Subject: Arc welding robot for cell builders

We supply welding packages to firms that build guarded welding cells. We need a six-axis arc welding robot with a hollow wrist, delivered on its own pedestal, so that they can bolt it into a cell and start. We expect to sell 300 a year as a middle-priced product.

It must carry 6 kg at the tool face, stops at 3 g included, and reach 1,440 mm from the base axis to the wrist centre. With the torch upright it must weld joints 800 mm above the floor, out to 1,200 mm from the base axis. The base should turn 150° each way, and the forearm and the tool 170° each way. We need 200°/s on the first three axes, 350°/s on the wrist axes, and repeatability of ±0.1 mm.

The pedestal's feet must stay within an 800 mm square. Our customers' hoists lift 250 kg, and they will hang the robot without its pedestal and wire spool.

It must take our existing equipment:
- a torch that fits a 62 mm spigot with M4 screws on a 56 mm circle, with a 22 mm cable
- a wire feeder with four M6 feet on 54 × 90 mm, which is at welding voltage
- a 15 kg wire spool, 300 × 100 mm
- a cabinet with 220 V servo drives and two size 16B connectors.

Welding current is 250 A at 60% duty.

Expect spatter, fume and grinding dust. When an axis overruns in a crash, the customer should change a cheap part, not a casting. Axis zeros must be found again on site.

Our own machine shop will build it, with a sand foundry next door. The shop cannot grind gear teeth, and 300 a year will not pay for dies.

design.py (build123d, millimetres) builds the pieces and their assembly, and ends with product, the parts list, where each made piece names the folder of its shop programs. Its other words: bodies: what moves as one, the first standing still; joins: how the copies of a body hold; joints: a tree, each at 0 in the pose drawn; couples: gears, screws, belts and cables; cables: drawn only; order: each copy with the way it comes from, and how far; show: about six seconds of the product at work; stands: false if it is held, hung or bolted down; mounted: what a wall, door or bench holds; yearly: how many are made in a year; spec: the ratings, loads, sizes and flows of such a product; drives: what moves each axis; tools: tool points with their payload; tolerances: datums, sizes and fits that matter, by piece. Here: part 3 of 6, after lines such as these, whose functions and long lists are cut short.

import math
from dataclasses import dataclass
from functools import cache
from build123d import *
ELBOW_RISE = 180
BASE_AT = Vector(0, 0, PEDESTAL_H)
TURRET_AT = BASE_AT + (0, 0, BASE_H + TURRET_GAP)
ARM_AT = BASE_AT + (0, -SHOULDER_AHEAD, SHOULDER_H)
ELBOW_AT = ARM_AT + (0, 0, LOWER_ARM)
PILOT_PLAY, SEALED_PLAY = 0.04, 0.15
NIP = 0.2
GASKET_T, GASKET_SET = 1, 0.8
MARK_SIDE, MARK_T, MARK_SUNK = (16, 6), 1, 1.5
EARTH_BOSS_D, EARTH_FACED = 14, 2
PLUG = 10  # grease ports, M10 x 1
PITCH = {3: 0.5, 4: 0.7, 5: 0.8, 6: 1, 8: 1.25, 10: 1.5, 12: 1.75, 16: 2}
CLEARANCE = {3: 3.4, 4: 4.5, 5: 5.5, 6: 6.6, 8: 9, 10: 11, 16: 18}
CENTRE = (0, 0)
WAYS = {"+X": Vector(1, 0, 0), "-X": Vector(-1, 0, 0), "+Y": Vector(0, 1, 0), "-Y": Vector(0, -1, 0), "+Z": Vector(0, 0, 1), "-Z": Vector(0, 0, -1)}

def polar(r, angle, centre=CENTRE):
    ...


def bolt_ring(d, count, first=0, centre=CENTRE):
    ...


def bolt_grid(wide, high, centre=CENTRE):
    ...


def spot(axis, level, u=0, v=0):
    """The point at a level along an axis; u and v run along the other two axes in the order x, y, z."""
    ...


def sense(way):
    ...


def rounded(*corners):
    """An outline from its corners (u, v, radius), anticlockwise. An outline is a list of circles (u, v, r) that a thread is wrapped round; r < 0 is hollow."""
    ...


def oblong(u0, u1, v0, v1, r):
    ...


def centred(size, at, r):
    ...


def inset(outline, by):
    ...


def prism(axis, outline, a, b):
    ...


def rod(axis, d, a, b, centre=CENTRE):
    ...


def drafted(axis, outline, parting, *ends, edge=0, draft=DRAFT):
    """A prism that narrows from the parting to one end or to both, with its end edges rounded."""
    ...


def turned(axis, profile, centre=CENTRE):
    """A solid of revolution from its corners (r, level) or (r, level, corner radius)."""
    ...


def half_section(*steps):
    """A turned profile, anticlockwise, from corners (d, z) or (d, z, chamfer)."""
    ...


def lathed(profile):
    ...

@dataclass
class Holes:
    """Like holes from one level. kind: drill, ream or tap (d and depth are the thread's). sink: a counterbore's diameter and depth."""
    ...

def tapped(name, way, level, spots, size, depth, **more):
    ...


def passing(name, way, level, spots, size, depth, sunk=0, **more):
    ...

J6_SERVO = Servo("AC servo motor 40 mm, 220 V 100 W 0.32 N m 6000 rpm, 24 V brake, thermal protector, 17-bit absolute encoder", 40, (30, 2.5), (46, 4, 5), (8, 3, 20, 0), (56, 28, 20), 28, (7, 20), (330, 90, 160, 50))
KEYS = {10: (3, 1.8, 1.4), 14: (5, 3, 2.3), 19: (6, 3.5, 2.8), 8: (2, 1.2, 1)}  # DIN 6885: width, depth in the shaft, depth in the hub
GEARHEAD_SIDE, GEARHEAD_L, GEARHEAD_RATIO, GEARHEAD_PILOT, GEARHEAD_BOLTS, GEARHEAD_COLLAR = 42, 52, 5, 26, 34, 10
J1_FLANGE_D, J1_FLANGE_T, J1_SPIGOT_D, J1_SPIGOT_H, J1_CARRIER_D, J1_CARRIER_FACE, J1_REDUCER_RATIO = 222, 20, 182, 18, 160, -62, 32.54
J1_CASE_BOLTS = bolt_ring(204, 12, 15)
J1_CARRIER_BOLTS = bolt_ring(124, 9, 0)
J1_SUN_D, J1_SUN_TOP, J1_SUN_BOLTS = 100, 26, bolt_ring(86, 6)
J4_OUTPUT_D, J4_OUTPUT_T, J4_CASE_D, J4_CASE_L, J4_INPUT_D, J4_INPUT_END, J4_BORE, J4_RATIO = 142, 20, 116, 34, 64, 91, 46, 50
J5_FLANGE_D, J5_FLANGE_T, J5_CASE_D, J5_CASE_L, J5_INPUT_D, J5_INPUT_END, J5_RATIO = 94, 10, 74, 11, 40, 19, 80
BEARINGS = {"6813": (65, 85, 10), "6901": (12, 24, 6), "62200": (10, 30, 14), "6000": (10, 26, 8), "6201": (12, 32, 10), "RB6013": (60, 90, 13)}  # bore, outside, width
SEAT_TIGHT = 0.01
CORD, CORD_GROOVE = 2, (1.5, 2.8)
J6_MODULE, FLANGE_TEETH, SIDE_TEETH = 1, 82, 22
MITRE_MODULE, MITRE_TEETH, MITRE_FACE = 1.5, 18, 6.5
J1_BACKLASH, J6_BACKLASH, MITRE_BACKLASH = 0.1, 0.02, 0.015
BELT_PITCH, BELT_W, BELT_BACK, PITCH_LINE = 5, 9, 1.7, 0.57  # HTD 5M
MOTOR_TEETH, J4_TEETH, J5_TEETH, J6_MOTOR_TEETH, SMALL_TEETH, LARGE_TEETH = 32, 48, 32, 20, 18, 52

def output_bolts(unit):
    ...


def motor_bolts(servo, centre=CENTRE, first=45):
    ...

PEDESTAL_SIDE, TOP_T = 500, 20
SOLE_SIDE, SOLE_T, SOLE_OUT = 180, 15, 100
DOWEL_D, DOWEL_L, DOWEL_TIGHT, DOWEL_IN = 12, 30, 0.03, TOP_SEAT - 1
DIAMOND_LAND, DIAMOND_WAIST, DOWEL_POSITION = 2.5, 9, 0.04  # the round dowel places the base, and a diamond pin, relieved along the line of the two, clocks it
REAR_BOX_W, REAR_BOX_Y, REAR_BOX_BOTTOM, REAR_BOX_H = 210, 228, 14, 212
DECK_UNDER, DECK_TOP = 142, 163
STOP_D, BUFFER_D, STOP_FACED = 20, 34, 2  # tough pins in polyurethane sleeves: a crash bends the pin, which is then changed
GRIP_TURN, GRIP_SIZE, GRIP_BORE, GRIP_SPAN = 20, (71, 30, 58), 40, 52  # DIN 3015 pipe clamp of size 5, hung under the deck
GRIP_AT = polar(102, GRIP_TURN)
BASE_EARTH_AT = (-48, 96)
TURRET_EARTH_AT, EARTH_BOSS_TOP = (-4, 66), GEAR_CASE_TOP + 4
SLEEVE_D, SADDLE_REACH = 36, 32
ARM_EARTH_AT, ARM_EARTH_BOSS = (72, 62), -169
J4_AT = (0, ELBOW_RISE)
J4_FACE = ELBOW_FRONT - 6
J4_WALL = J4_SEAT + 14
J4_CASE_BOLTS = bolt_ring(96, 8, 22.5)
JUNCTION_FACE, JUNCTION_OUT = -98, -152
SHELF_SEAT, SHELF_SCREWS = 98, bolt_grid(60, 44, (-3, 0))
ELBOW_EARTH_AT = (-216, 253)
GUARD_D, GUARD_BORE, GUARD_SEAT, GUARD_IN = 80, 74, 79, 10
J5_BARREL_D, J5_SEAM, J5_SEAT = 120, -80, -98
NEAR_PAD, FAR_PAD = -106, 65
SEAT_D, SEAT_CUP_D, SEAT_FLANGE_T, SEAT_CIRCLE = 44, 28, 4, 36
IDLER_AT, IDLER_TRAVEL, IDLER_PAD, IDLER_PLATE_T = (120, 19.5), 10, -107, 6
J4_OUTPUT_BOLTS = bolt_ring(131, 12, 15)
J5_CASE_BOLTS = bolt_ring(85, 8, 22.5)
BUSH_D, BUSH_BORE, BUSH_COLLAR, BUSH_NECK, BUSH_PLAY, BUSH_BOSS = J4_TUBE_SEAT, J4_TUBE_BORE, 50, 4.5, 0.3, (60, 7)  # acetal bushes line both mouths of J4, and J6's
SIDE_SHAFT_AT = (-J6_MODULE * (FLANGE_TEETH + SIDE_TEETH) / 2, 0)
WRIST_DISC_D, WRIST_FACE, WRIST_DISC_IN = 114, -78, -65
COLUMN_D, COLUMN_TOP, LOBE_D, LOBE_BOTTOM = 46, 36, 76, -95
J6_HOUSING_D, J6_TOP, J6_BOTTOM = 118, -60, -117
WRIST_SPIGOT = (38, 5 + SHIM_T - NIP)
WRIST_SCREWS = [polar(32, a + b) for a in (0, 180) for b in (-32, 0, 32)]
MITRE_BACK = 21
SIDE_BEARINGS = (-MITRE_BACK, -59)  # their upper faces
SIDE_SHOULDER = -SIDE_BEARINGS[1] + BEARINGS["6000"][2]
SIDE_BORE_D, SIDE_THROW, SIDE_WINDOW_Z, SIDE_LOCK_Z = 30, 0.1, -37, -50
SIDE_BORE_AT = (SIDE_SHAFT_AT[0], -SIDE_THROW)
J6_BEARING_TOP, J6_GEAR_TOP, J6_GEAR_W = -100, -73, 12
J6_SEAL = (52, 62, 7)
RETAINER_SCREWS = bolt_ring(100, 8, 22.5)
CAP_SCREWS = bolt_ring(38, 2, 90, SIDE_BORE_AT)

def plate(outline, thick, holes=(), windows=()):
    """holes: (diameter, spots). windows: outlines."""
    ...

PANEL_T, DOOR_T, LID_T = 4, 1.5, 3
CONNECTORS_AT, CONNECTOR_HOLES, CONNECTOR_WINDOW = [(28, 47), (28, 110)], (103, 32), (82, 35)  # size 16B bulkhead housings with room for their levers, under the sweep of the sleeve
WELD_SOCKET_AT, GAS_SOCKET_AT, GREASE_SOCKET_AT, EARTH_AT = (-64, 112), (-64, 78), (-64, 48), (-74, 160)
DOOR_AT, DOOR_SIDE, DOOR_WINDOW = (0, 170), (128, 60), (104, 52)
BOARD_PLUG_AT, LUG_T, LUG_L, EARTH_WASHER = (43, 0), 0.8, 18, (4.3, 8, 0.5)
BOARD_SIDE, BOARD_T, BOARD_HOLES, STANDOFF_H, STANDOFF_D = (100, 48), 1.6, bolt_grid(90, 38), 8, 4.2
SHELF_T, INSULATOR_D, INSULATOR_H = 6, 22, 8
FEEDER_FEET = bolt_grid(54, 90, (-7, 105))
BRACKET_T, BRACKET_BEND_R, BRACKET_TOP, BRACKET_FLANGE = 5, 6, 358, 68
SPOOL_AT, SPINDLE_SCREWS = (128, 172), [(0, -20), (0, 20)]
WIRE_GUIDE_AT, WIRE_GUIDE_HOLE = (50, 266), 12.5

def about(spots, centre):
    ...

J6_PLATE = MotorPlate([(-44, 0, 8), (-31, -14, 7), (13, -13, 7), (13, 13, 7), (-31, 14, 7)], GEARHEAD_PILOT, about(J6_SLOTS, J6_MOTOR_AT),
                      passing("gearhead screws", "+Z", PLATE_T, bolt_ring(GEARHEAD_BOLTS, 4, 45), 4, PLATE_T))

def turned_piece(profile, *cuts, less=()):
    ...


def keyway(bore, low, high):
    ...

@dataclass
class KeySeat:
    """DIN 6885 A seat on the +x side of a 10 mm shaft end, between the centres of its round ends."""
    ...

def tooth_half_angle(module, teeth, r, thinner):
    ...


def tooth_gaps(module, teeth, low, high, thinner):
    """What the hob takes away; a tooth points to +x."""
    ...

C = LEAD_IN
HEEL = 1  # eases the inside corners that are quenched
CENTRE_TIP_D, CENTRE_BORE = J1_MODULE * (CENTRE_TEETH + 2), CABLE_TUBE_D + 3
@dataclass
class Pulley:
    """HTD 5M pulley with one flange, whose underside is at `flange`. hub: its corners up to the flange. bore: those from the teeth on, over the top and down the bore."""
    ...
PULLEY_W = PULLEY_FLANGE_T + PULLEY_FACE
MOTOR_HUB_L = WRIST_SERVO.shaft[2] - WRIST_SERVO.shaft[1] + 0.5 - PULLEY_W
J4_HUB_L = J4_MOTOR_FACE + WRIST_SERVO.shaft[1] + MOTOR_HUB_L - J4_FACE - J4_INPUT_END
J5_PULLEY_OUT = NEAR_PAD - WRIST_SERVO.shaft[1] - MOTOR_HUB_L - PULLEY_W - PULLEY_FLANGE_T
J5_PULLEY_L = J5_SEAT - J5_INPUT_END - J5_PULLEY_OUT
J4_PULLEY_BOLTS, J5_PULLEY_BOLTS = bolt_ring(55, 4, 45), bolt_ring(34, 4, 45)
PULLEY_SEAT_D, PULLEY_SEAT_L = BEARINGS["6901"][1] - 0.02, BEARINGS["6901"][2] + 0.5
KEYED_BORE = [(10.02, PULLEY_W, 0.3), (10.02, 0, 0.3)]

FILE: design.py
MOTOR_PULLEY = Pulley(MOTOR_TEETH, MOTOR_HUB_L, [(26, 0, C), (26, MOTOR_HUB_L)], [(14.02, MOTOR_HUB_L + PULLEY_W, C), (14.02, 0, C)], key=14)
J6_MOTOR_PULLEY = Pulley(J6_MOTOR_TEETH, 0, [], KEYED_BORE, key=10)
SMALL_PULLEY = Pulley(SMALL_TEETH, 0, [], KEYED_BORE, key=10)
LARGE_PULLEY = Pulley(LARGE_TEETH, 0, [], KEYED_BORE, key=10, holes=Holes("lightening holes", "+Z", PULLEY_W, bolt_ring(48, 6, 30), 20, PULLEY_W, through=True))
J4_PULLEY = Pulley(J4_TEETH, J4_HUB_L, [(70, -3, C), (70, J4_HUB_L)], [(63, J4_HUB_L + PULLEY_W, C), (63, 8), (J4_BORE, 8), (J4_BORE, 0), (J4_INPUT_D + PILOT_PLAY, 0), (J4_INPUT_D + PILOT_PLAY, -3, C)],
                   holes=passing("input screws", "+Z", 8, J4_PULLEY_BOLTS, 3, 8))
# The J5 pulley's flange is on its outer side, where it keeps its belt off J6's large pulley.
J5_PULLEY = Pulley(J5_TEETH, 0, [], [(43.5, PULLEY_W), (43.5, J5_PULLEY_L + 2, 0.3), (J5_INPUT_D + PILOT_PLAY, J5_PULLEY_L + 2, C), (J5_INPUT_D + PILOT_PLAY, J5_PULLEY_L), (19, J5_PULLEY_L),
                                     (19, PULLEY_SEAT_L), (PULLEY_SEAT_D, PULLEY_SEAT_L), (PULLEY_SEAT_D, 0, C)],
                   holes=passing("input screws", "-Z", 0, J5_PULLEY_BOLTS, 3, J5_PULLEY_L, sunk=3))
GUARD_L = J4_FACE + J4_INPUT_END + J4_HUB_L - 1.5 - (J4_WALL - GUARD_IN)
J4_GUARD = half_section((GUARD_BORE, 0, C), (GUARD_SEAT, 0, C), (GUARD_SEAT, GUARD_IN + 2), (GUARD_D, GUARD_IN + 3), (GUARD_D, GUARD_L, 1), (GUARD_BORE, GUARD_L, C))


@cache
def make_j4_guard():
    return turned_piece(J4_GUARD)


@cache
def make_motor_pulley():
    return MOTOR_PULLEY.made()


@cache
def make_j6_motor_pulley():
    return J6_MOTOR_PULLEY.made()


@cache
def make_small_pulley():
    return SMALL_PULLEY.made()


@cache
def make_large_pulley():
    return LARGE_PULLEY.made()


@cache
def make_j4_pulley():
    return J4_PULLEY.made()


@cache
def make_j5_pulley():
    return J5_PULLEY.made()


SEAT_CUP_L, SEAT_BORE, CROSS_FLOAT = 8, BEARINGS["6901"][1] + 0.02, 1.5
WAVE_WASHER, WAVE_PRESS = (19, 23.6, 0.25), 0.2
BEARING_SEAT = half_section((SEAT_BORE, -SEAT_CUP_L, 0.3), (SEAT_CUP_D - PILOT_PLAY, -SEAT_CUP_L, 0.3), (SEAT_CUP_D - PILOT_PLAY, 0), (SEAT_D, 0), (SEAT_D, SEAT_FLANGE_T, 0.3), (19, SEAT_FLANGE_T, 0.3), (19, 0), (SEAT_BORE, 0))
SEAT_HOLES = passing("screws", "+Z", SEAT_FLANGE_T, bolt_ring(SEAT_CIRCLE, 3), 4, SEAT_FLANGE_T)
CROSS_SHOULDERS = (NEAR_PAD + BEARINGS["6901"][2], FAR_PAD - CROSS_FLOAT - BEARINGS["6901"][2])
J6_BELT_NEAR = J5_PULLEY_OUT - 0.5
J6_BELT_FAR = FAR_PAD + GEARHEAD_COLLAR
SHAFT_END_L, JOURNAL_12 = PULLEY_W - 0.5, 12 + SEAT_TIGHT
CROSS_ENDS = (J6_BELT_NEAR - SHAFT_END_L, J6_BELT_FAR + SHAFT_END_L)
CROSS_SHAFT = half_section((0, CROSS_ENDS[0]), (10, CROSS_ENDS[0], C), (10, J6_BELT_NEAR), (11.9, J6_BELT_NEAR), (11.9, NEAR_PAD - 1), (JOURNAL_12, NEAR_PAD - 0.5), (JOURNAL_12, CROSS_SHOULDERS[0]), (15, CROSS_SHOULDERS[0]),
                           (15, CROSS_SHOULDERS[1]), (JOURNAL_12, CROSS_SHOULDERS[1]), (JOURNAL_12, FAR_PAD - 1), (11.9, FAR_PAD - 0.5), (11.9, J6_BELT_FAR), (10, J6_BELT_FAR), (10, CROSS_ENDS[1], C), (0, CROSS_ENDS[1]))
KEY_L = 10
IDLER_BORE, IDLER_D, IDLER_W = BEARINGS["62200"]
IDLER_SHOULDER = IDLER_PAD - IDLER_PLATE_T - (J6_BELT_NEAR - PULLEY_W + 0.5 + IDLER_W)
IDLER_POST_L = IDLER_SHOULDER + IDLER_W - NIP
IDLER_POST = half_section((CLEARANCE[5], 0), (18, 0, 0.3), (18, 3, C), (14, 3), (14, IDLER_SHOULDER), (IDLER_BORE - 0.01, IDLER_SHOULDER), (IDLER_BORE - 0.01, IDLER_POST_L, C), (CLEARANCE[5], IDLER_POST_L))


def key_seat(shoulder, way):
    return KeySeat(*sorted(shoulder + way * t for t in (3, KEY_L)))


CROSS_KEYS = [key_seat(J6_BELT_NEAR, -1), key_seat(J6_BELT_FAR, 1)]
CROSS_TAPS = [tapped("end screw", way, level, [CENTRE], 4, 10) for way, level in zip(("-Z", "+Z"), CROSS_ENDS)]
# The two wrist shafts are measured from the mitre gears' apex.
MITRE_BORE, MITRE_HUB_D, MITRE_TOE, MITRE_PIN_AT, MITRE_PIN_D = 10, 20, 11, 18.2, 3
JOURNAL_10, MITRE_SEAT = 10 + SEAT_TIGHT, MITRE_BORE - 0.01
INPUT_SHOULDER = SIDE_SHAFT_AT[0] - J6_BELT_NEAR
INPUT_BEARING_END = MITRE_BACK + BEARINGS["6201"][2]
INPUT_SHAFT = half_section((0, MITRE_TOE), (MITRE_SEAT, MITRE_TOE, C), (MITRE_SEAT, MITRE_BACK), (JOURNAL_12, MITRE_BACK, 0.3), (JOURNAL_12, INPUT_BEARING_END), (15, INPUT_BEARING_END), (15, INPUT_SHOULDER - PULLEY_SEAT_L),
                           (JOURNAL_12, INPUT_SHOULDER - PULLEY_SEAT_L), (JOURNAL_12, INPUT_SHOULDER), (10, INPUT_SHOULDER), (10, INPUT_SHOULDER + SHAFT_END_L, C), (0, INPUT_SHOULDER + SHAFT_END_L))
INPUT_KEY = key_seat(INPUT_SHOULDER, 1)
INPUT_TAP = tapped("end screw", "+Z", INPUT_SHOULDER + SHAFT_END_L, [CENTRE], 4, 10)
MITRE_PIN_HOLE = Holes("mitre gear pin", "+X", MITRE_BORE / 2, [(0, MITRE_PIN_AT)], MITRE_PIN_D, MITRE_BORE, "ream", through=True)
SIDE_PINION = (-J6_GEAR_TOP - 1, -J6_GEAR_TOP + J6_GEAR_W + 1)
SIDE_TIP_D = J6_MODULE * (SIDE_TEETH + 2)
SIDE_SHAFT = half_section((0, MITRE_TOE), (MITRE_SEAT, MITRE_TOE, C), (MITRE_SEAT, MITRE_BACK), (JOURNAL_10, MITRE_BACK), (JOURNAL_10, SIDE_SHOULDER), (14, SIDE_SHOULDER), (14, SIDE_PINION[0], HEEL),
                          (SIDE_TIP_D, SIDE_PINION[0]), (SIDE_TIP_D, SIDE_PINION[1]), (0, SIDE_PINION[1]))
SPACER_AT = MITRE_BACK + BEARINGS["6000"][2]
SPACER_L = -SIDE_BEARINGS[1] - SPACER_AT
SPACER = half_section((10.2, 0, 0.3), (14, 0, 0.3), (14, SPACER_L, 0.3), (10.2, SPACER_L, 0.3))
OUTER_SPACER_D, OUTER_SPACER_STEPS = SIDE_BORE_D - 0.02, 16  # its holes are 5.5 apart, and the pin has 6.5 of travel in the window
OUTER_SPACER_GROOVE = (28, -SIDE_WINDOW_Z - PLUG / 2 - 1, -SIDE_LOCK_Z + 3)
OUTER_SPACER = half_section((BEARINGS["6000"][1], MITRE_BACK, 0.3), (SIDE_BORE_D + 0.5, MITRE_BACK, 0.7), (SIDE_BORE_D + 0.5, SIDE_SHOULDER, 0.7), (BEARINGS["6000"][1], SIDE_SHOULDER, 0.3),
                            (BEARINGS["6000"][1], SPACER_AT + SPACER_L), (23, SPACER_AT + SPACER_L), (23, SPACER_AT), (BEARINGS["6000"][1], SPACER_AT))
OUTER_SPACER_HOLE = Holes("for the pin that turns it", "+X", SIDE_BORE_D / 2, [(0, -SIDE_WINDOW_Z)], 2.5, 4, through=True)
OUTER_SPACER_TURNS = [360 * k / OUTER_SPACER_STEPS for k in range(OUTER_SPACER_STEPS)]
CAP_T = 8
WRIST_CAP = half_section((0, -4), (SIDE_BORE_D - PILOT_PLAY, -4, C), (SIDE_BORE_D - PILOT_PLAY, 0), (COLUMN_D, 0), (COLUMN_D, CAP_T, 0.8), (0, CAP_T))
CAP_HOLES = passing("screws", "+Z", CAP_T, about(CAP_SCREWS, SIDE_BORE_AT), 3, CAP_T)


@cache
def make_bearing_seat():
    return turned_piece(BEARING_SEAT, SEAT_HOLES)


@cache
def make_idler_post():
    return turned_piece(IDLER_POST)


@cache
def make_cross_shaft():
    return turned_piece(CROSS_SHAFT, *CROSS_KEYS, *CROSS_TAPS)

@cache
def make_input_shaft():
    return turned_piece(INPUT_SHAFT, INPUT_KEY, INPUT_TAP, MITRE_PIN_HOLE)


@cache
def make_side_shaft():
    return turned_piece(SIDE_SHAFT, MITRE_PIN_HOLE, less=[tooth_gaps(J6_MODULE, SIDE_TEETH, *SIDE_PINION, J6_BACKLASH)])


@cache
def make_bearing_spacer():
    return turned_piece(SPACER)


@cache
def make_outer_spacer():
    with BuildPart() as sleeve:
        revolve(lathed(OUTER_SPACER), Axis.Z)
        add(ring(OUTER_SPACER_GROOVE[0], SIDE_BORE_D + 1, *OUTER_SPACER_GROOVE[1:]), mode=Mode.SUBTRACT)
        add([hole.rotate(Axis.Z, turn) for hole in OUTER_SPACER_HOLE.cutters() for turn in OUTER_SPACER_TURNS], mode=Mode.SUBTRACT)
        add(rod("Z", OUTER_SPACER_D, MITRE_BACK, SIDE_SHOULDER, (0, SIDE_THROW)), mode=Mode.INTERSECT)
    return sleeve.part


@cache
def make_wrist_cap():
    return turned_piece(WRIST_CAP, CAP_HOLES)


# The flange's pieces are measured from the wrist centre. Tool face: spigot 62 h7 x 6, bore 44, 8 x M4 on 56, pin hole 4 H7.
J6_BORE, TOOL_SPIGOT_D, TOOL_SPIGOT_H, TOOL_BOLTS = 44, 62, 6, bolt_ring(56, 8, 22.5)
RETAINER_D, RETAINER_T, FLANGE_SEAL = 109, 8, (70, 82, 6)
J6_BEARING_UNDER = J6_BEARING_TOP - BEARINGS["RB6013"][2]
RETAINER_UNDER = J6_BOTTOM - RETAINER_T
TOOL_FACE = RETAINER_UNDER - TOOL_SPIGOT_H
FLANGE_TOP = J6_BEARING_TOP - 4
FLANGE_BOLTS = [polar(26.3, angle) for angle in (45, 90, 135, 225, 270, 315)]
JOURNAL_60 = BEARINGS["RB6013"][0] + SEAT_TIGHT
TOOL_FLANGE = half_section((J6_BORE, TOOL_FACE, 0.3), (TOOL_SPIGOT_D - 0.02, TOOL_FACE, 0.3), (TOOL_SPIGOT_D - 0.02, RETAINER_UNDER), (FLANGE_SEAL[0], RETAINER_UNDER, C), (FLANGE_SEAL[0], J6_BEARING_UNDER - 1), (68, J6_BEARING_UNDER),
                           (JOURNAL_60, J6_BEARING_UNDER), (JOURNAL_60, FLANGE_TOP, C), (J6_BORE, FLANGE_TOP, 0.3))
FLANGE_CUTS = [passing("gear screws", "-Z", TOOL_FACE, FLANGE_BOLTS, 3, FLANGE_TOP - TOOL_FACE, sunk=4), tapped("tool screws", "-Z", TOOL_FACE, TOOL_BOLTS, 4, 9),
               Holes("tool pin", "-Z", TOOL_FACE, [polar(28, 0)], 4, 8, "ream")]
# The flange gear is a thin ring that a quench would put out of round, so it is hobbed last, on its ground pilot, in steel bought at 30 HRC: 480 MPa on the flanks at rated torque, 670 at peak, of 750.
# Its solid pinion is case-hardened, and then has its journal ground true to the teeth
FLANGE_TIP_D, GEAR_PILOT_D = J6_MODULE * (FLANGE_TEETH + 2), BEARINGS["RB6013"][0] - 0.01
FLANGE_GEAR = half_section((J6_BORE + 1, FLANGE_TOP + NIP, 0.3), (GEAR_PILOT_D, FLANGE_TOP + NIP, C), (GEAR_PILOT_D, J6_BEARING_TOP), (68, J6_BEARING_TOP), (68, J6_GEAR_TOP - J6_GEAR_W, HEEL), (FLANGE_TIP_D, J6_GEAR_TOP - J6_GEAR_W),
                           (FLANGE_TIP_D, J6_GEAR_TOP), (J6_SEAL[0], J6_GEAR_TOP, HEEL), (J6_SEAL[0], J6_TOP + 1, C), (BUSH_D - 0.1, J6_TOP + 1, C),
                           (BUSH_D - 0.1, J6_TOP + 1 + BUSH_PLAY - BUSH_NECK), (J6_BORE + 1, J6_TOP + 1 + BUSH_PLAY - BUSH_NECK))
FLANGE_GEAR_TAPS = tapped("flange screws", "-Z", FLANGE_TOP + NIP, FLANGE_BOLTS, 3, 9)
RETAINER = half_section((FLANGE_SEAL[1], RETAINER_UNDER, C), (RETAINER_D, RETAINER_UNDER, C), (RETAINER_D, J6_BOTTOM - NIP), (BEARINGS["RB6013"][1] - SEALED_PLAY, J6_BOTTOM - NIP), (BEARINGS["RB6013"][1] - SEALED_PLAY, J6_BEARING_UNDER, C),
                        (78, J6_BEARING_UNDER), (78, RETAINER_UNDER + FLANGE_SEAL[2]), (FLANGE_SEAL[1], RETAINER_UNDER + FLANGE_SEAL[2]))
RETAINER_HOLES = Holes("screws", "-Z", RETAINER_UNDER, RETAINER_SCREWS, CLEARANCE[4], RETAINER_T, through=True, sink=(7.4, 4.2))


@cache
def make_tool_flange():
    return turned_piece(TOOL_FLANGE, *FLANGE_CUTS)


@cache
def make_flange_gear():
    return turned_piece(FLANGE_GEAR, FLANGE_GEAR_TAPS, less=[tooth_gaps(J6_MODULE, FLANGE_TEETH, J6_GEAR_TOP - J6_GEAR_W, J6_GEAR_TOP, J6_BACKLASH)])


@cache
def make_bearing_retainer():
    return turned_piece(RETAINER, RETAINER_HOLES)


# ---------------------------------------------------------------- standard parts
HEADS = {"ISO4762": {3: (5.5, 3, 2.5), 4: (7, 4, 3), 5: (8.5, 5, 4), 6: (10, 6, 5), 8: (13, 8, 6), 10: (16, 10, 8), 16: (24, 16, 14)},
         "ISO7380": {3: (5.7, 1.65, 2), 4: (7.6, 2.2, 2.5), 5: (9.5, 2.75, 3), 8: (14, 4.4, 5)}}  # head diameter, head height, key
RUNNING, RIB = 0.1, 2


def stepped(*corners):
    return turned_piece(half_section(*corners))


def ring(bore, outside, low, high):
    return stepped((bore, low), (outside, low), (outside, high), (bore, high))


def hexagon(flats, low, high):
    return prism("Z", [(*polar(flats / math.sqrt(3), 60 * k), 0) for k in range(6)], low, high)


def bored(shape, size, spots, a, b):
    return shape - [rod("Z", size, a, b, at) for at in spots]


def threads(size, spots, a, b, male=False):
    return [{"male": male, "d": size, "pitch": PITCH[size], "from": [*at, a], "to": [*at, b]} for at in spots]


@cache
def make_screw(standard, size, length):
    d, high, key = HEADS[standard][size]
    crown = [(d, high, high / 10)] if standard == "ISO4762" else [(d, high * 0.15), (d * 0.8, high * 0.65), (key * 1.25, high)]
    return turned_piece(half_section((0, -length), (size, -length, min(0.12 * size, 0.6)), (size, 0), (d, 0), *crown, (0, high)), less=[hexagon(key, high * 0.45, high)])


@cache
def make_washer(bore, outside, thick):
    return ring(bore, outside, 0, thick)


@cache
def make_wave_washer():
    """Three waves, which press on z = 0 and on the face across the gap."""
    bore, outside, thick = WAVE_WASHER
    middle = (CROSS_FLOAT - thick) / 2
    edges = [Edge.make_spline([(*polar(d / 2, a), middle + (middle + WAVE_PRESS) * math.sin(math.radians(3 * a))) for a in range(0, 360, 15)], periodic=True) for d in (bore, outside)]
    return Part([Solid.extrude(Face.make_surface_from_curves(*edges), (0, 0, thick))])


@cache
def make_pin(d, length):
    return stepped((0, 0), (d, 0, d / 10), (d, length, d / 10), (0, length))


@cache
def make_diamond_pin():
    half = [(DIAMOND_LAND / 2, -DOWEL_D / 2), (DIAMOND_WAIST / 2, 0), (DIAMOND_LAND / 2, DOWEL_D / 2)]
    with BuildPart() as pin:
        add(make_pin(DOWEL_D, DOWEL_L))
        with BuildSketch(Plane.XY.offset(DOWEL_IN)):
            Circle(DOWEL_D)
            Polygon(*half, *((-u, -v) for u, v in half), align=None, mode=Mode.SUBTRACT)
        extrude(amount=DOWEL_L - DOWEL_IN, mode=Mode.SUBTRACT)
    return pin.part


def race_split(size):
    bore, outside, _ = BEARINGS[size]
    return bore + 0.32 * (outside - bore)


@cache
def make_inner_ring(size):
    (bore, _, wide), d = BEARINGS[size], race_split(size)
    return stepped((bore, 0), (d, 0), (d, wide / 3), (d + RIB, wide / 3), (d + RIB, wide * 2 / 3), (d, wide * 2 / 3), (d, wide), (bore, wide))


@cache
def make_outer_ring(size):
    (_, outside, wide), d = BEARINGS[size], race_split(size) + RUNNING
    low, high = (wide / 3 - RUNNING / 2, wide * 2 / 3 + RUNNING / 2)
    return stepped((d, 0), (outside, 0, 0.3), (outside, wide, 0.3), (d, wide), (d, high), (d + RIB, high), (d + RIB, low), (d, low))


@cache
def make_lip_seal(bore, outside, wide):
    return stepped((bore + 3, 0), (outside, 0), (outside, wide, 0.4), (outside - 3, wide), (outside - 3, 1.5), (bore + 4, 1.5), (bore + 3, wide - 1), (bore, wide - 2))


@cache
def make_o_ring(bore):
    with BuildPart() as o_ring:
        Torus((bore + CORD) / 2, CORD / 2)
    return o_ring.part


@cache
def make_set_screw(size, length):
    return stepped((0, -length), (size, -length, size / 10), (size, 0), (0, 0)) - hexagon(size / 2, -size / 2, 0)


@cache
def make_key():
    r = KEYS[10][0] / 2
    return Part([prism("X", [(0, 3, r), (0, KEY_L, r)], 5 - KEYS[10][1], 5 - KEYS[10][1] + 2 * r)])


@cache
def make_index_plate():
    with BuildPart() as index:
        add(prism("Z", centred(MARK_SIDE, CENTRE, 1), 0, MARK_T))
        with Locations((0, 0, MARK_T)):
            Box(0.5, MARK_SIDE[1], 0.6, mode=Mode.SUBTRACT)
    return index.part


@cache
def make_grease_plug():
    return stepped((0, -8), (PLUG, -8, 0.5), (PLUG, 0), (14, 0), (14, 3, 0.4), (0, 3)) - hexagon(5, -2, 3)


@cache
def make_buffer(high):
    return stepped((STOP_D - 0.5, 0), (BUFFER_D, 0), (BUFFER_D, high, 1), (STOP_D - 0.5, high))


@cache
def make_grommet(hole, lanes, deep):
    """Its outer lip lies on z = 0. lanes: diameter and place of each cable."""
    return stepped((0, -deep), (hole, -deep, 0.5), (hole, 0), (hole + 5, 0), (hole + 5, 2.5, 1), (0, 2.5)) - [rod("Z", d, -deep, 2.5, at) for d, at in lanes]


@cache
def make_belt(*inside):
    return plate(inset(inside, -BELT_BACK), BELT_W, windows=[inside])


@cache
def make_mitre_gear():
    """Apex on the origin, hub toward +z."""
    cone, virtual, face = MITRE_MODULE * MITRE_TEETH / math.sqrt(2), MITRE_TEETH * math.sqrt(2), MITRE_FACE

    def on_cone(along, out, round_about=0):
        return Vector((cone + out) / math.sqrt(2), round_about, (cone - out) / math.sqrt(2)) * (along / cone)

    tip, root = MITRE_MODULE, -1.25 * MITRE_MODULE
    corners = [(2 * p.X, p.Z) for p in (on_cone(cone - face, 2 * root), on_cone(cone - face, tip), on_cone(cone, tip), on_cone(cone, 2 * root))]
    side = [(out, (cone + out) * math.radians(180 / virtual - tooth_half_angle(MITRE_MODULE, virtual, cone + out, MITRE_BACKLASH))) for out in (root, -0.7 * tip, 0, 0.6 * tip, 1.3 * tip)]
    gap = Solid.make_loft([Wire.make_polygon([on_cone(along, out, w) for out, w in side] + [on_cone(along, out, -w) for out, w in side[::-1]]) for along in (cone - face - 1, cone + 1)], ruled=True)
    profile = half_section((MITRE_BORE, corners[0][1]), *corners, (MITRE_HUB_D, corners[-1][1]), (MITRE_HUB_D, MITRE_BACK - 0.3), (15, MITRE_BACK - 0.3), (15, MITRE_BACK), (MITRE_BORE, MITRE_BACK))
    return turned_piece(profile, less=[[gap.rotate(Axis.Z, 360 * (k + 0.5) / MITRE_TEETH) for k in range(MITRE_TEETH)], rod("X", MITRE_PIN_D, -MITRE_HUB_D, MITRE_HUB_D, (0, MITRE_PIN_AT))])


# ---------------------------------------------------------------- motors and reducers
def shaft_key(d, low, high):
    wide, sunk, _ = KEYS[d]
    return prism("X", [(0, low + wide / 2, wide / 2), (0, high - wide / 2, wide / 2)], d / 2 - sunk, d / 2 - sunk + wide)


def servo_body(servo, low, high):
    """Square, with its corners cut back for the screws."""
    half, reach = servo.side / 2, servo.bolts[0] / 2 - HEADS["ISO4762"][servo.bolts[1]][0] / 2 - 1
    flat = reach * math.sqrt(2) - half
    return prism("Z", rounded(*[(a * u, a * v, servo.side / 30) for a in (1, -1) for u, v in ((half, -flat), (half, flat), (flat, half), (-flat, half))]), low, high)


def servo_plug(d, high, z, from_y):
    return turned("Y", [(0, from_y), (d * 0.4, from_y), (d * 0.4, (from_y + high) / 2), (d / 2, (from_y + high) / 2), (d / 2, high, d / 10), (0, high)], (0, z))


@cache
def make_stator(servo):
    half, (circle, size, flange_t), long = servo.side / 2, servo.bolts, servo.lengths[0]
    corner = (half * math.sqrt(2) - circle / 2 - size * 1.15) / (math.sqrt(2) - 1)
    with BuildPart() as stator:
        add(prism("Z", oblong(-half, half, -half, half, max(corner, 2)), -flange_t, 0))
        add(servo_body(servo, -long, -flange_t))
        add(stepped((0, 0), (servo.pilot[0], 0), (servo.pilot[0], servo.pilot[1], 0.5), (0, servo.pilot[1])))
        for turn in range(4):
            for v in (-0.13, 0, 0.13):
                add(rod("Z", servo.side / 25, -long + 4, -flange_t - 4, (half, v * servo.side)).rotate(Axis.Z, 90 * turn), mode=Mode.SUBTRACT)
        add(rod("Z", servo.side * 0.5 + 1, -long + 6, -flange_t - 2), mode=Mode.SUBTRACT)
        add(rod("Z", servo.shaft[0] + 4 + RUNNING, -long, servo.pilot[1]), mode=Mode.SUBTRACT)
        add([rod("Z", CLEARANCE[size], -flange_t, 0, at) for at in motor_bolts(servo)], mode=Mode.SUBTRACT)
    return stator.part


@cache
def make_rotor(servo):
    (d, collar, end, thread), (long, brake, encoder), magnets = servo.shaft, servo.lengths, servo.side * 0.5
    front, back, tail = -servo.bolts[2] - 2 - RUNNING, -long + 6 + RUNNING, -long - brake - encoder / 2
    with BuildPart() as rotor:
        add(stepped((0, tail), (d / 2, tail), (d / 2, -long - brake + 2), (d + 4, -long - brake + 2), (d + 4, back), (magnets, back), (magnets, front), (d + 4, front), (d + 4, collar), (d, collar), (d, end, 0.5), (0, end)))
        add(shaft_key(d, collar + 2, end - 2))
        if thread:
            add(rod("Z", thread, end - 2.5 * thread, end), mode=Mode.SUBTRACT)
    return rotor.part


@cache
def make_brake(servo):
    top, bottom = -servo.lengths[0], -servo.lengths[0] - servo.lengths[1]
    with BuildPart() as brake:
        add(servo_body(servo, bottom, top))
        if servo.plug[1] > servo.side / 2:
            add(servo_plug(*servo.plug, (top + bottom) / 2, servo.side / 2 - 1))
        add(rod("Z", servo.shaft[0] + 5, bottom, top), mode=Mode.SUBTRACT)
    return brake.part


@cache
def make_encoder(servo):
    top, r = -servo.lengths[0] - servo.lengths[1], servo.encoder_d / 2
    bottom = top - servo.lengths[2]
    with BuildPart() as encoder:
        add(turned("Z", [(0, bottom), (r, bottom, r / 6), (r, top), (0, top)]))
        add(servo_plug(max(servo.plug[0] * 0.6, 7), servo.side / 2, (top + bottom) / 2, r - 2))
        add(rod("Z", servo.shaft[0] / 2 + 1, (top + bottom) / 2 - 1, top), mode=Mode.SUBTRACT)
    return encoder.part


@cache
def make_gearhead_case():
    half = GEARHEAD_SIDE / 2
    with BuildPart() as case:
        add(prism("Z", oblong(-half, half, -half, half, 3), -GEARHEAD_L, 0))
        add(stepped((0, 0), (GEARHEAD_PILOT, 0), (GEARHEAD_PILOT, 4, 0.5), (0, 4)))
        add(stepped((0, -GEARHEAD_L), (J6_SERVO.pilot[0] + PILOT_PLAY, -GEARHEAD_L), (J6_SERVO.pilot[0] + PILOT_PLAY, -GEARHEAD_L + 3), (18 + RUNNING, -GEARHEAD_L + 3), (18 + RUNNING, -28), (32 + RUNNING, -28),
                    (32 + RUNNING, -12), (14 + RUNNING, -12), (14 + RUNNING, 4), (0, 4)), mode=Mode.SUBTRACT)
        add([rod("Z", 4, -9, 0, at) for at in J6_PLATE.screws.spots] + [rod("Z", 4, -GEARHEAD_L, -GEARHEAD_L + 10, at) for at in motor_bolts(J6_SERVO)], mode=Mode.SUBTRACT)
    return case.part


@cache
def make_gearhead_output():
    end = GEARHEAD_COLLAR + SHAFT_END_L
    with BuildPart() as output:
        add(stepped((0, -28 + RUNNING), (32, -28 + RUNNING), (32, -12 - RUNNING), (14, -12 - RUNNING), (14, GEARHEAD_COLLAR), (10, GEARHEAD_COLLAR), (10, end, 0.5), (4, end), (4, end - 10), (0, end - 10)))
        add(shaft_key(10, GEARHEAD_COLLAR + 1.5, end - 1))
    return output.part


@cache
def make_gearhead_sun():
    low, high = -GEARHEAD_L + J6_SERVO.shaft[1] + RUNNING, -28 - RUNNING
    return stepped((8.02, low), (18, low), (18, high), (0, high), (0, high - 3), (8.02, high - 3)) - keyway(8, low, high - 3)


def cord_groove(d, z):
    deep, wide = CORD_GROOVE
    return ring(d - 2 * deep, d + 1, z - wide / 2, z + wide / 2)


@cache
def make_cycloid_case(unit):
    (outside, flange_t), (d, behind, before), bore = unit.flange, unit.body, unit.output[0] + RUNNING
    case = stepped((bore, -behind), (d, -behind, 1), (d, 0), (outside, 0), (outside, flange_t, 0.5), (d, flange_t), (d, before, 0.5), (bore, before), (bore, flange_t + 2), (bore - 10, flange_t + 2), (bore - 10, -2), (bore, -2))
    return bored(case, CLEARANCE[unit.bolts[2]], bolt_ring(*unit.bolts[:2], 15), 0, flange_t) - cord_groove(d, -behind / 2)


@cache
def make_cycloid_output(unit):
    (d, face), low, waist = unit.output, 2 - unit.body[1], (-2 - RUNNING, unit.flange[1] + 2 + RUNNING)
    carrier = stepped((32 + RUNNING, low), (d, low), (d, waist[0]), (d - 10, waist[0]), (d - 10, waist[1]), (d, waist[1]), (d, face, 0.5), (32 + RUNNING, face))
    return bored(carrier, unit.output_bolts[1], output_bolts(unit), face - 2 * unit.output_bolts[1], face)


def input_top(unit, servo):
    return unit.motor_face + servo.shaft[2] + 20


@cache
def make_cycloid_input(unit, servo):
    low, floor, top = unit.motor_face + servo.shaft[1], unit.motor_face + servo.shaft[2] + 0.5, input_top(unit, servo)
    return stepped((19.02, low, 0.5), (32, low), (32, top), (6.6, top), (6.6, floor), (19.02, floor)) - keyway(19, low, floor)


@cache
def make_j1_case():
    bore, low = J1_CARRIER_D + RUNNING, J1_CARRIER_FACE + 14
    case = stepped((bore, low), (J1_SPIGOT_D, low, 1), (J1_SPIGOT_D, -J1_FLANGE_T), (J1_FLANGE_D, -J1_FLANGE_T, 0.5), (J1_FLANGE_D, 0), (J1_SPIGOT_D, 0), (J1_SPIGOT_D, J1_SPIGOT_H, 1), (bore, J1_SPIGOT_H),
                   (bore, 0), (bore - 10, 0), (bore - 10, -26), (bore, -26))
    return bored(case, CLEARANCE[8], J1_CASE_BOLTS, -J1_FLANGE_T, 0) - cord_groove(J1_SPIGOT_D, J1_SPIGOT_H / 2)


@cache
def make_j1_carrier():
    d = J1_CARRIER_D
    carrier = stepped((66, J1_CARRIER_FACE), (d, J1_CARRIER_FACE, 0.5), (d, -26 - RUNNING), (d - 10, -26 - RUNNING), (d - 10, RUNNING), (d, RUNNING), (d, J1_SPIGOT_H), (80 + RUNNING, J1_SPIGOT_H), (80 + RUNNING, -10), (66, -10))
    return bored(carrier, 10, J1_CARRIER_BOLTS, J1_CARRIER_FACE, J1_CARRIER_FACE + 20)


@cache
def make_j1_sun():
    sun = stepped((CENTRE_BORE, -10 + RUNNING), (80, -10 + RUNNING), (80, J1_SPIGOT_H + RUNNING), (J1_SUN_D, J1_SPIGOT_H + RUNNING), (J1_SUN_D, J1_SUN_TOP, 0.5), (CENTRE_BORE, J1_SUN_TOP))
    return bored(sun, 5, J1_SUN_BOLTS, J1_SPIGOT_H, J1_SUN_TOP)


# The J4 reducer's output face is z = 0 and its input looks toward +z; the J5 reducer's seat is z = 0, likewise.
J4_CASE_END = J4_OUTPUT_T + J4_CASE_L
J5_OUTPUT_FACE = J5_SEAT - WRIST_FACE


@cache
def make_j4_flexspline():
    part = stepped((J4_BORE, 0), (J4_OUTPUT_D, 0, 0.5), (J4_OUTPUT_D, J4_OUTPUT_T), (84, J4_OUTPUT_T), (84, J4_CASE_END - 14), (82, J4_CASE_END - 14), (82, 8), (J4_BORE, 8))
    return bored(part, CLEARANCE[5], J4_OUTPUT_BOLTS, 0, J4_OUTPUT_T)


@cache
def make_j4_circular_spline():
    part = stepped((84 + RUNNING, J4_OUTPUT_T + RUNNING), (J4_CASE_D, J4_OUTPUT_T + RUNNING), (J4_CASE_D, J4_CASE_END, 0.5), (56 + RUNNING, J4_CASE_END), (56 + RUNNING, J4_CASE_END - 13), (84 + RUNNING, J4_CASE_END - 13))
    return bored(part, 5, J4_CASE_BOLTS, J4_CASE_END - 13, J4_CASE_END)


@cache
def make_j4_wave_generator():
    part = stepped((J4_BORE, 8 + RUNNING), (56, 8 + RUNNING), (56, 24), (82 - RUNNING, 24), (82 - RUNNING, J4_CASE_END - 13 - RUNNING), (56, J4_CASE_END - 13 - RUNNING), (56, J4_INPUT_END - 9),
                   (J4_INPUT_D, J4_INPUT_END - 9), (J4_INPUT_D, J4_INPUT_END, 0.5), (J4_BORE, J4_INPUT_END))
    return bored(part, 3, J4_PULLEY_BOLTS, J4_INPUT_END - 8, J4_INPUT_END)


@cache
def make_j5_circular_spline():
    part = stepped((74 + RUNNING, -J5_FLANGE_T), (J5_FLANGE_D, -J5_FLANGE_T, 0.5), (J5_FLANGE_D, 0), (J5_CASE_D, 0), (J5_CASE_D, J5_CASE_L, 0.5), (25 + RUNNING, J5_CASE_L), (25 + RUNNING, J5_CASE_L - 4),
                   (52 + RUNNING, J5_CASE_L - 4), (52 + RUNNING, -4), (74 + RUNNING, -4))
    return bored(part, CLEARANCE[4], J5_CASE_BOLTS, -J5_FLANGE_T, 0)


@cache
def make_j5_flexspline():
    floor = J5_OUTPUT_FACE + WRIST_SPIGOT[1] + NIP
    part = stepped((WRIST_SPIGOT[0], J5_OUTPUT_FACE, 0.5), (74, J5_OUTPUT_FACE, 0.5), (74, -4 - RUNNING), (52, -4 - RUNNING), (52, J5_CASE_L - 5), (50.5, J5_CASE_L - 5), (50.5, -10), (24, -10), (24, floor), (WRIST_SPIGOT[0], floor))
    return bored(part, 4, WRIST_SCREWS, J5_OUTPUT_FACE, J5_OUTPUT_FACE + 11)


@cache
def make_j5_wave_generator():
    part = stepped((17, -10 + RUNNING), (25, -10 + RUNNING), (25, -3), (50.5 - RUNNING, -3), (50.5 - RUNNING, J5_CASE_L - 4 - RUNNING), (25, J5_CASE_L - 4 - RUNNING), (25, J5_CASE_L + 1),
                   (J5_INPUT_D, J5_CASE_L + 1), (J5_INPUT_D, J5_INPUT_END, 0.5), (17, J5_INPUT_END))
    return bored(part, 3, J5_PULLEY_BOLTS, J5_CASE_L + 1, J5_INPUT_END)


# ---------------------------------------------------------------- connectors and harness fittings
HOOD_H, GLAND_L, FITTING_L, TIE_W = 88, 30, 20, 4.8
GLAND_THREAD_L, GLAND_FLOOR = 15, 8
LEVERS_W, LEVER_T, LEVER_PIVOT, LEVER_PEG, LEVER_BAR = 57, 6, (22, 15), (24, 36), (57.5, 36)  # size 16B, two locking levers
WRIST_SOCKET_DEEP, WRIST_SOCKET_H, WRIST_PLUG_DROP, WRIST_PLUG_REACH = 10, 8, 20, 28
# The cables in the J1 tube: diameter, place.
LANES = {"J1 power": (12, (10.5, -1)), "J1 encoder": (7, (13.5, 8.5)), "J2 power": (12, (0, 7)), "J2 encoder": (7, (7, 14.5)),
         "arm power": (15, (-11.5, -2)), "arm signals": (10, (-10.5, 10.5)), "welding current": (14, (-1, -12.5)), "gas": (6, (10.5, -11.5)), "earth": (4, (16, -7.5))}
# The sleeve is a fabric hose with a bore of 33, which these five fill by half.
SLEEVE_LANES = {"arm power": (8, 3), "welding current": (-8, 3), "arm signals": (0, -10), "gas": (-9, -8.5), "earth": (9, -8.5)}


@cache
def make_harness_grip():
    return plate(centred(GRIP_SIZE[:2], CENTRE, 4), GRIP_SIZE[2], [(CLEARANCE[6], bolt_ring(GRIP_SPAN, 2))]) - rod("Y", GRIP_BORE, -GRIP_SIZE[1], GRIP_SIZE[1], (0, GRIP_SIZE[2] / 2))


@cache
def make_grease_fitting():
    with BuildPart() as fitting:
        add(stepped((5, -8), (PLUG, -8, 0.5), (PLUG, 0), (13, 0), (13, FITTING_L, 0.5), (8, FITTING_L), (8, 4), (5, 4)))
        add(hexagon(13, 3, 11) - rod("Z", 13, 3, 11))
    return fitting.part


@cache
def make_cable_tie():
    with BuildPart() as tie:
        add(ring(SLEEVE_D - 1, SLEEVE_D + 1.4, -TIE_W / 2, TIE_W / 2))
        add(prism("Z", oblong(SLEEVE_D / 2, SLEEVE_D / 2 + 5, -3.5, 3.5, 1), -3.5, 3.5))
    return tie.part


@cache
def make_wrist_plug():
    """Angled: the lead leaves toward +x."""
    with BuildPart() as plug:
        add(stepped((0, WRIST_SOCKET_H), (21, WRIST_SOCKET_H, 0.5), (21, WRIST_PLUG_DROP + 9, 2), (0, WRIST_PLUG_DROP + 9)))
        add(rod("X", 16, 0, WRIST_PLUG_REACH, (0, WRIST_PLUG_DROP)))
    return plug.part


@cache
def make_earth_lug():
    with BuildPart() as lug:
        add(plate([(0, 0, 4), (LUG_L - 6, 0, 2.5)], LUG_T, [(EARTH_WASHER[0], [CENTRE])]))
        add(rod("X", 5, LUG_L - 9, LUG_L, (0, 2.6)))
    return lug.part


@cache
def make_connector_housing():
    half = LEVERS_W / 2
    cheeks = [prism("Y", [(*LEVER_PIVOT, 6), (*LEVER_BAR, 2.2), (*LEVER_PEG, 6)], side * half, side * (half - LEVER_T)) for side in (1, -1)]
    lever = rod("Y", 8, -half, half, LEVER_PIVOT) + cheeks + rod("Y", 4, -half, half, LEVER_BAR) - rod("Y", 5, -half, half, LEVER_PEG)
    with BuildPart() as housing:
        add(prism("Z", centred((113, 43), CENTRE, 4), 0, 4))
        add(prism("Z", centred((92, 42), CENTRE, 4), 4, 27))
        add(prism("Z", centred((78, 32), CENTRE, 2), -12, 0))
        add([rod("Z", CLEARANCE[4], 0, 4, at) for at in bolt_grid(*CONNECTOR_HOLES)], mode=Mode.SUBTRACT)
        add([lever, lever.rotate(Axis.Z, 180)])
    return housing.part


@cache
def make_connector_hood():
    with BuildPart() as hood:
        add(drafted("Z", centred((93, 43), CENTRE, 7), 27, HOOD_H - 16, edge=4, draft=2))
        add(hexagon(32, HOOD_H - 16, HOOD_H))
        add([rod("Y", 5, -LEVERS_W / 2, LEVERS_W / 2, (side * LEVER_PEG[0], LEVER_PEG[1])) for side in (1, -1)])
    return hood.part


@cache
def make_panel_socket(thread, outside, high, deep=22):
    return stepped((0, -deep), (thread, -deep, 0.5), (thread, 0), (outside, 0), (outside, high, 1), (thread * 0.55, high), (thread * 0.55, 2), (0, 2))


@cache
def make_lock_nut(thread, flats, high):
    return Part([hexagon(flats, 0, high)]) - rod("Z", thread, 0, high)


@cache
def make_conduit_gland():
    return stepped((33, -GLAND_THREAD_L, 1), (40, -GLAND_THREAD_L, 0.5), (40, 0), (47, 0), (47, GLAND_L - 8), (44, GLAND_L, 1.5), (SLEEVE_D, GLAND_L, 1.5), (SLEEVE_D, GLAND_FLOOR), (33, GLAND_FLOOR))


@cache
def make_sleeve_gland():
    body = make_conduit_gland()
    with BuildPart() as gland:
        add(body)
        add(rod("Z", SLEEVE_D + 1, -GLAND_FLOOR, GLAND_FLOOR))
        add([rod("Z", LANES[lane][0], -GLAND_FLOOR, GLAND_FLOOR, at) for lane, at in SLEEVE_LANES.items()], mode=Mode.SUBTRACT)
    return gland.part


@cache
def make_standoff():
    return ring(3, STANDOFF_D, 0, STANDOFF_H)


@cache
def make_saddle_clamp():
    """Its screw hole is on the origin; the sleeve runs along y."""
    r = SLEEVE_D / 2
    with BuildPart() as clamp:
        add(prism("Z", oblong(-7, SADDLE_REACH, -6, 6, 2), 0, 2))
        add(rod("Y", 2 * r + 3, -6, 6, (SADDLE_REACH, r + 1.5)))
        add(rod("Y", 2 * r, -6, 6, (SADDLE_REACH, r + 1.5)), mode=Mode.SUBTRACT)
        add(rod("Z", CLEARANCE[6], 0, 2), mode=Mode.SUBTRACT)
    return clamp.part


# ---------------------------------------------------------------- welding equipment
FEEDER_BASE = SHELF_SEAT + SHELF_T + INSULATOR_H
FEEDER_MOTOR_AT, FEEDER_MOTOR_D, FEEDER_MOTOR_X = (104, 176), 122, (-118, -66)
FEEDER_BRUSHES, FEEDER_TERMINAL_BOX = bolt_ring(60, 2, 300, FEEDER_MOTOR_AT), (16, 20, 4)
FEEDER_Y, FEEDER_OUTLET, FEEDER_INLET = (40, 168), -2, 188
FEEDER_FACE, FEEDER_LEVER_TOP, FEEDER_KNOB_AT = -8, ELBOW_RISE + 46, (4, 104)
FEED_ROLLS = [(y, ELBOW_RISE + z) for y in (84, 124) for z in (-15, 15)]
SPOOL_D, SPOOL_W, SPOOL_BORE, SPOOL_GAP = 300, 100, 52, 10  # D300 wire spool, ISO 544
SPOOL_NUT_T, BUSH_FLANGE_T, BUSH_OVERLAP = 6, 4, 3
SPOOL_END = SPOOL_GAP + SPOOL_W + SPOOL_NUT_T
TORCH_FLANGE_T = 10
TORCH_D, TORCH_L, NECK_D, NECK_STRAIGHT, NECK_R, NECK_BEND, NECK_TAIL, NOZZLE_D, NOZZLE_L = 66, 116, 16, 66, 80, 23, 52, 19, 60


@cache
def make_insulating_bush():
    """Keeps a feeder screw, which is at welding voltage, off the shelf, and reaches into the spacer. Under its steel washer 10 kN make 52 MPa."""
    end = -SHELF_T - BUSH_OVERLAP
    return stepped((6.3, end), (8.6, end, 0.3), (8.6, 0), (INSULATOR_D, 0), (INSULATOR_D, BUSH_FLANGE_T), (6.3, BUSH_FLANGE_T))


@cache
def make_feeder_body():
    with BuildPart() as body:
        add(prism("Z", oblong(FEEDER_MOTOR_X[1], 28, *FEEDER_Y, 5), FEEDER_BASE, FEEDER_BASE + 14))
        add(prism("X", oblong(*FEEDER_Y, FEEDER_BASE + 4, 230, 14), FEEDER_MOTOR_X[1], FEEDER_FACE))
        for y in (FEEDER_Y[0] + 2, FEEDER_Y[1] - 22):
            add(prism("X", oblong(y, y + 20, FEEDER_BASE + 10, ELBOW_RISE + 26, 3), -10, 22))
        add(prism("X", oblong(64, 144, ELBOW_RISE + 33, FEEDER_LEVER_TOP, 4), -10, 16))
        add(rod("Y", 34, FEEDER_OUTLET, FEEDER_Y[0] + 4, J4_AT))
        add(rod("Y", 16, FEEDER_Y[1] - 4, FEEDER_INLET, J4_AT))
        add([rod("Z", 6, FEEDER_BASE, FEEDER_BASE + 12, at) for at in FEEDER_FEET], mode=Mode.SUBTRACT)
        add([rod("X", 10, FEEDER_FACE - 10, FEEDER_FACE, at) for at in FEED_ROLLS], mode=Mode.SUBTRACT)
        add(rod("X", 40, FEEDER_MOTOR_X[1], FEEDER_MOTOR_X[1] + 8, FEEDER_MOTOR_AT), mode=Mode.SUBTRACT)
        add(rod("Z", 10, FEEDER_LEVER_TOP - 8, FEEDER_LEVER_TOP, FEEDER_KNOB_AT), mode=Mode.SUBTRACT)
    return body.part

@cache
def make_feeder_motor():
    (out, inner), r = FEEDER_MOTOR_X, FEEDER_MOTOR_D / 2
    with BuildPart() as motor:
        add(turned("X", [(0, out - 6), (11, out - 6, 2), (13, out), (r, out, 2), (r, out + 7), (r - 5, out + 7), (r - 5, inner - 6), (r - 2, inner - 6), (r - 2, inner), (20, inner), (20, inner + 8), (0, inner + 8)], FEEDER_MOTOR_AT))
        add([rod("X", 9, out - 3, out, at) for at in bolt_ring(FEEDER_MOTOR_D - 18, 4, 0, FEEDER_MOTOR_AT)])
        add([rod("X", 14, out - 7, out, at) for at in FEEDER_BRUSHES])
        add(prism("Z", centred(FEEDER_TERMINAL_BOX[:2], ((out + inner) / 2 + 10, FEEDER_MOTOR_AT[0]), 2), FEEDER_MOTOR_AT[1], FEEDER_MOTOR_AT[1] + r + FEEDER_TERMINAL_BOX[2]))
    return motor.part


@cache
def make_feed_roll():
    return stepped((0, -10), (10, -10, 0.5), (10, 0), (29.6, 0, 0.5), (29.6, 7), (28.2, 8), (29.6, 9), (29.6, 14, 0.5), (12, 14), (12, 19, 1), (0, 19))


@cache
def make_feeder_knob():
    return stepped((0, -8), (10, -8), (10, 0), (24, 0, 1), (24, 14, 2), (0, 14))


@cache
def make_spool_spindle():
    return bored(stepped((0, 0), (60, 0), (60, 5), (56, 5), (56, SPOOL_GAP - 2), (30, SPOOL_GAP - 2), (30, SPOOL_W), (36, SPOOL_W), (36, SPOOL_W + 6), (0, SPOOL_W + 6)), 6, SPINDLE_SCREWS, 0, SPOOL_GAP - 2)


@cache
def make_spool_hub():
    return stepped((30 + RUNNING, SPOOL_GAP - 2), (70, SPOOL_GAP - 2), (70, SPOOL_GAP), (SPOOL_BORE, SPOOL_GAP), (SPOOL_BORE, SPOOL_END, 0.5), (40, SPOOL_END), (40, SPOOL_W), (30 + RUNNING, SPOOL_W))


@cache
def make_spool_nut():
    return stepped((SPOOL_BORE, 0), (76, 0), (76, SPOOL_NUT_T, 1), (SPOOL_BORE, SPOOL_NUT_T))


@cache
def make_wire_spool():
    return stepped((SPOOL_BORE, 0), (SPOOL_D, 0), (SPOOL_D, 4), (SPOOL_D - 24, 4), (SPOOL_D - 24, SPOOL_W - 4), (SPOOL_D, SPOOL_W - 4), (SPOOL_D, SPOOL_W), (SPOOL_BORE, SPOOL_W))


@cache
def make_spool_dish():
    return stepped((56, 5), (SPOOL_D + 6, 5, 1), (SPOOL_D + 6, 22), (SPOOL_D + 3, 22), (SPOOL_D + 3, 6.5), (56, 6.5))


@cache
def make_spool_cover():
    r, top = SPOOL_D / 2 + 3, SPOOL_END + 3
    cover = turned("Z", [(r, 8), (r + 1.5, 8), (r + 1.5, top, 7), (0, top), (0, top - 1.5), (r, top - 1.5, 5.5)])
    return Part([cover]) - rod("Y", 14, 0, r + 5, (WIRE_GUIDE_AT[1] - SPOOL_AT[0], WIRE_GUIDE_AT[0] - BRACKET_T))


@cache
def make_wire_guide():
    return stepped((3, -12), (12, -12, 0.5), (12, 0), (17, 0), (17, 5), (13, 5), (13, 16, 1), (3, 16))


@cache
def make_torch_mount():
    """The tool face is z = 0 and the torch points to +z."""
    mount = stepped((TOOL_SPIGOT_D + 0.02, -5, 0.5), (TORCH_D, -5, 0.5), (TORCH_D, 24, 2), (56, 28), (60, 34), (58, 44), (40, 86), (34, 90), (27, TORCH_L, 1), (NECK_D, TORCH_L), (NECK_D, TORCH_L - 30), (0, TORCH_L - 30),
                    (0, 0), (TOOL_SPIGOT_D + 0.02, 0))
    return bored(bored(mount, CLEARANCE[4], TOOL_BOLTS[::2], 0, TORCH_FLANGE_T), 7.6, TOOL_BOLTS[::2], TORCH_FLANGE_T, TORCH_L)


NECK_KNEE = Vector(NECK_R * (1 - math.cos(math.radians(NECK_BEND))), 0, NECK_STRAIGHT + NECK_R * math.sin(math.radians(NECK_BEND)))
NECK_END = Pos(NECK_KNEE) * Rot(0, NECK_BEND, 0) * Pos(0, 0, NECK_TAIL)


@cache
def make_torch_neck():
    with BuildPart() as torch_neck:
        with BuildLine():
            Line((0, 0, -30), (0, 0, NECK_STRAIGHT))
            TangentArc((0, 0, NECK_STRAIGHT), NECK_KNEE, tangent=(0, 0, 1))
            Line(NECK_KNEE, NECK_END.position)
        with BuildSketch(Plane.XY.offset(-30)):
            Circle(NECK_D / 2)
            Circle(2.5, mode=Mode.SUBTRACT)
        sweep()
    return torch_neck.part


@cache
def make_nozzle():
    return stepped((NECK_D, -12), (NOZZLE_D, -12, 0.5), (NOZZLE_D, NOZZLE_L - 14), (15, NOZZLE_L), (13, NOZZLE_L), (NECK_D, NOZZLE_L - 14))


@cache
def make_contact_tip():
    return stepped((1.2, 0), (13, 0), (13, 12), (10, 16), (10, 30), (8, 30), (8, NOZZLE_L - 6), (4, NOZZLE_L - 1), (1.2, NOZZLE_L - 1))


# ---------------------------------------------------------------- where each piece stands, body by body
def facing(origin, way, level, at=CENTRE, spin=0):
    """A piece's z along `way`, and its x turned by `spin` from u toward v."""
    return Plane(origin + spot(way, level, *at), spot(way, 0, *polar(1, spin)), WAYS[way]).location


def seats(origin, way, level, spots):
    return [facing(origin, way, level, at) for at in spots]


def heads(origin, holes):
    """Where screws bear in the holes of a feature."""
    return seats(origin, holes.way, holes.level - sense(holes.way) * (holes.sink[1] if holes.sink else 0), holes.spots)


def in_seat(origin, seat):
    return [facing(origin, seat.way, seat.level - sense(seat.way) * seat.depth / 2, seat.at)]


def on(place, z, spots=(CENTRE,), turned_over=False):
    return [place * Pos(*at, z) * Rot(180 * turned_over, 0, 0) for at in spots]


FLOOR = Vector(0, 0, 0)
SIDES = [Rot(0, 0, 90 * k) for k in range(4)]
SOLE_AT = (PEDESTAL_SIDE - SOLE_SIDE) / 2 + SOLE_OUT
GASKET_MID = (GASKET_SET + GASKET_T) / 2
PANEL_OUT = REAR_BOX_Y + GASKET_SET + PANEL_T
DOOR = facing(BASE_AT, "-Y", PANEL_OUT + GASKET_SET + DOOR_T, DOOR_AT)
EARTH = facing(BASE_AT, "-Y", PANEL_OUT - PANEL_T, EARTH_AT, -90)
BASE_EARTH = facing(BASE_AT, "-Z", DECK_UNDER + EARTH_FACED, BASE_EARTH_AT, 90)
TURRET_EARTH = facing(TURRET_AT, "+Z", EARTH_BOSS_TOP - EARTH_FACED, TURRET_EARTH_AT, 225)
ARM_EARTH = facing(ARM_AT, "-X", ARM_EARTH_BOSS + EARTH_FACED, ARM_EARTH_AT, 90)
ELBOW_EARTH = facing(ELBOW_AT, "-X", JUNCTION_FACE, ELBOW_EARTH_AT)
GRIP = facing(BASE_AT, "-Z", DECK_UNDER, GRIP_AT, GRIP_TURN)
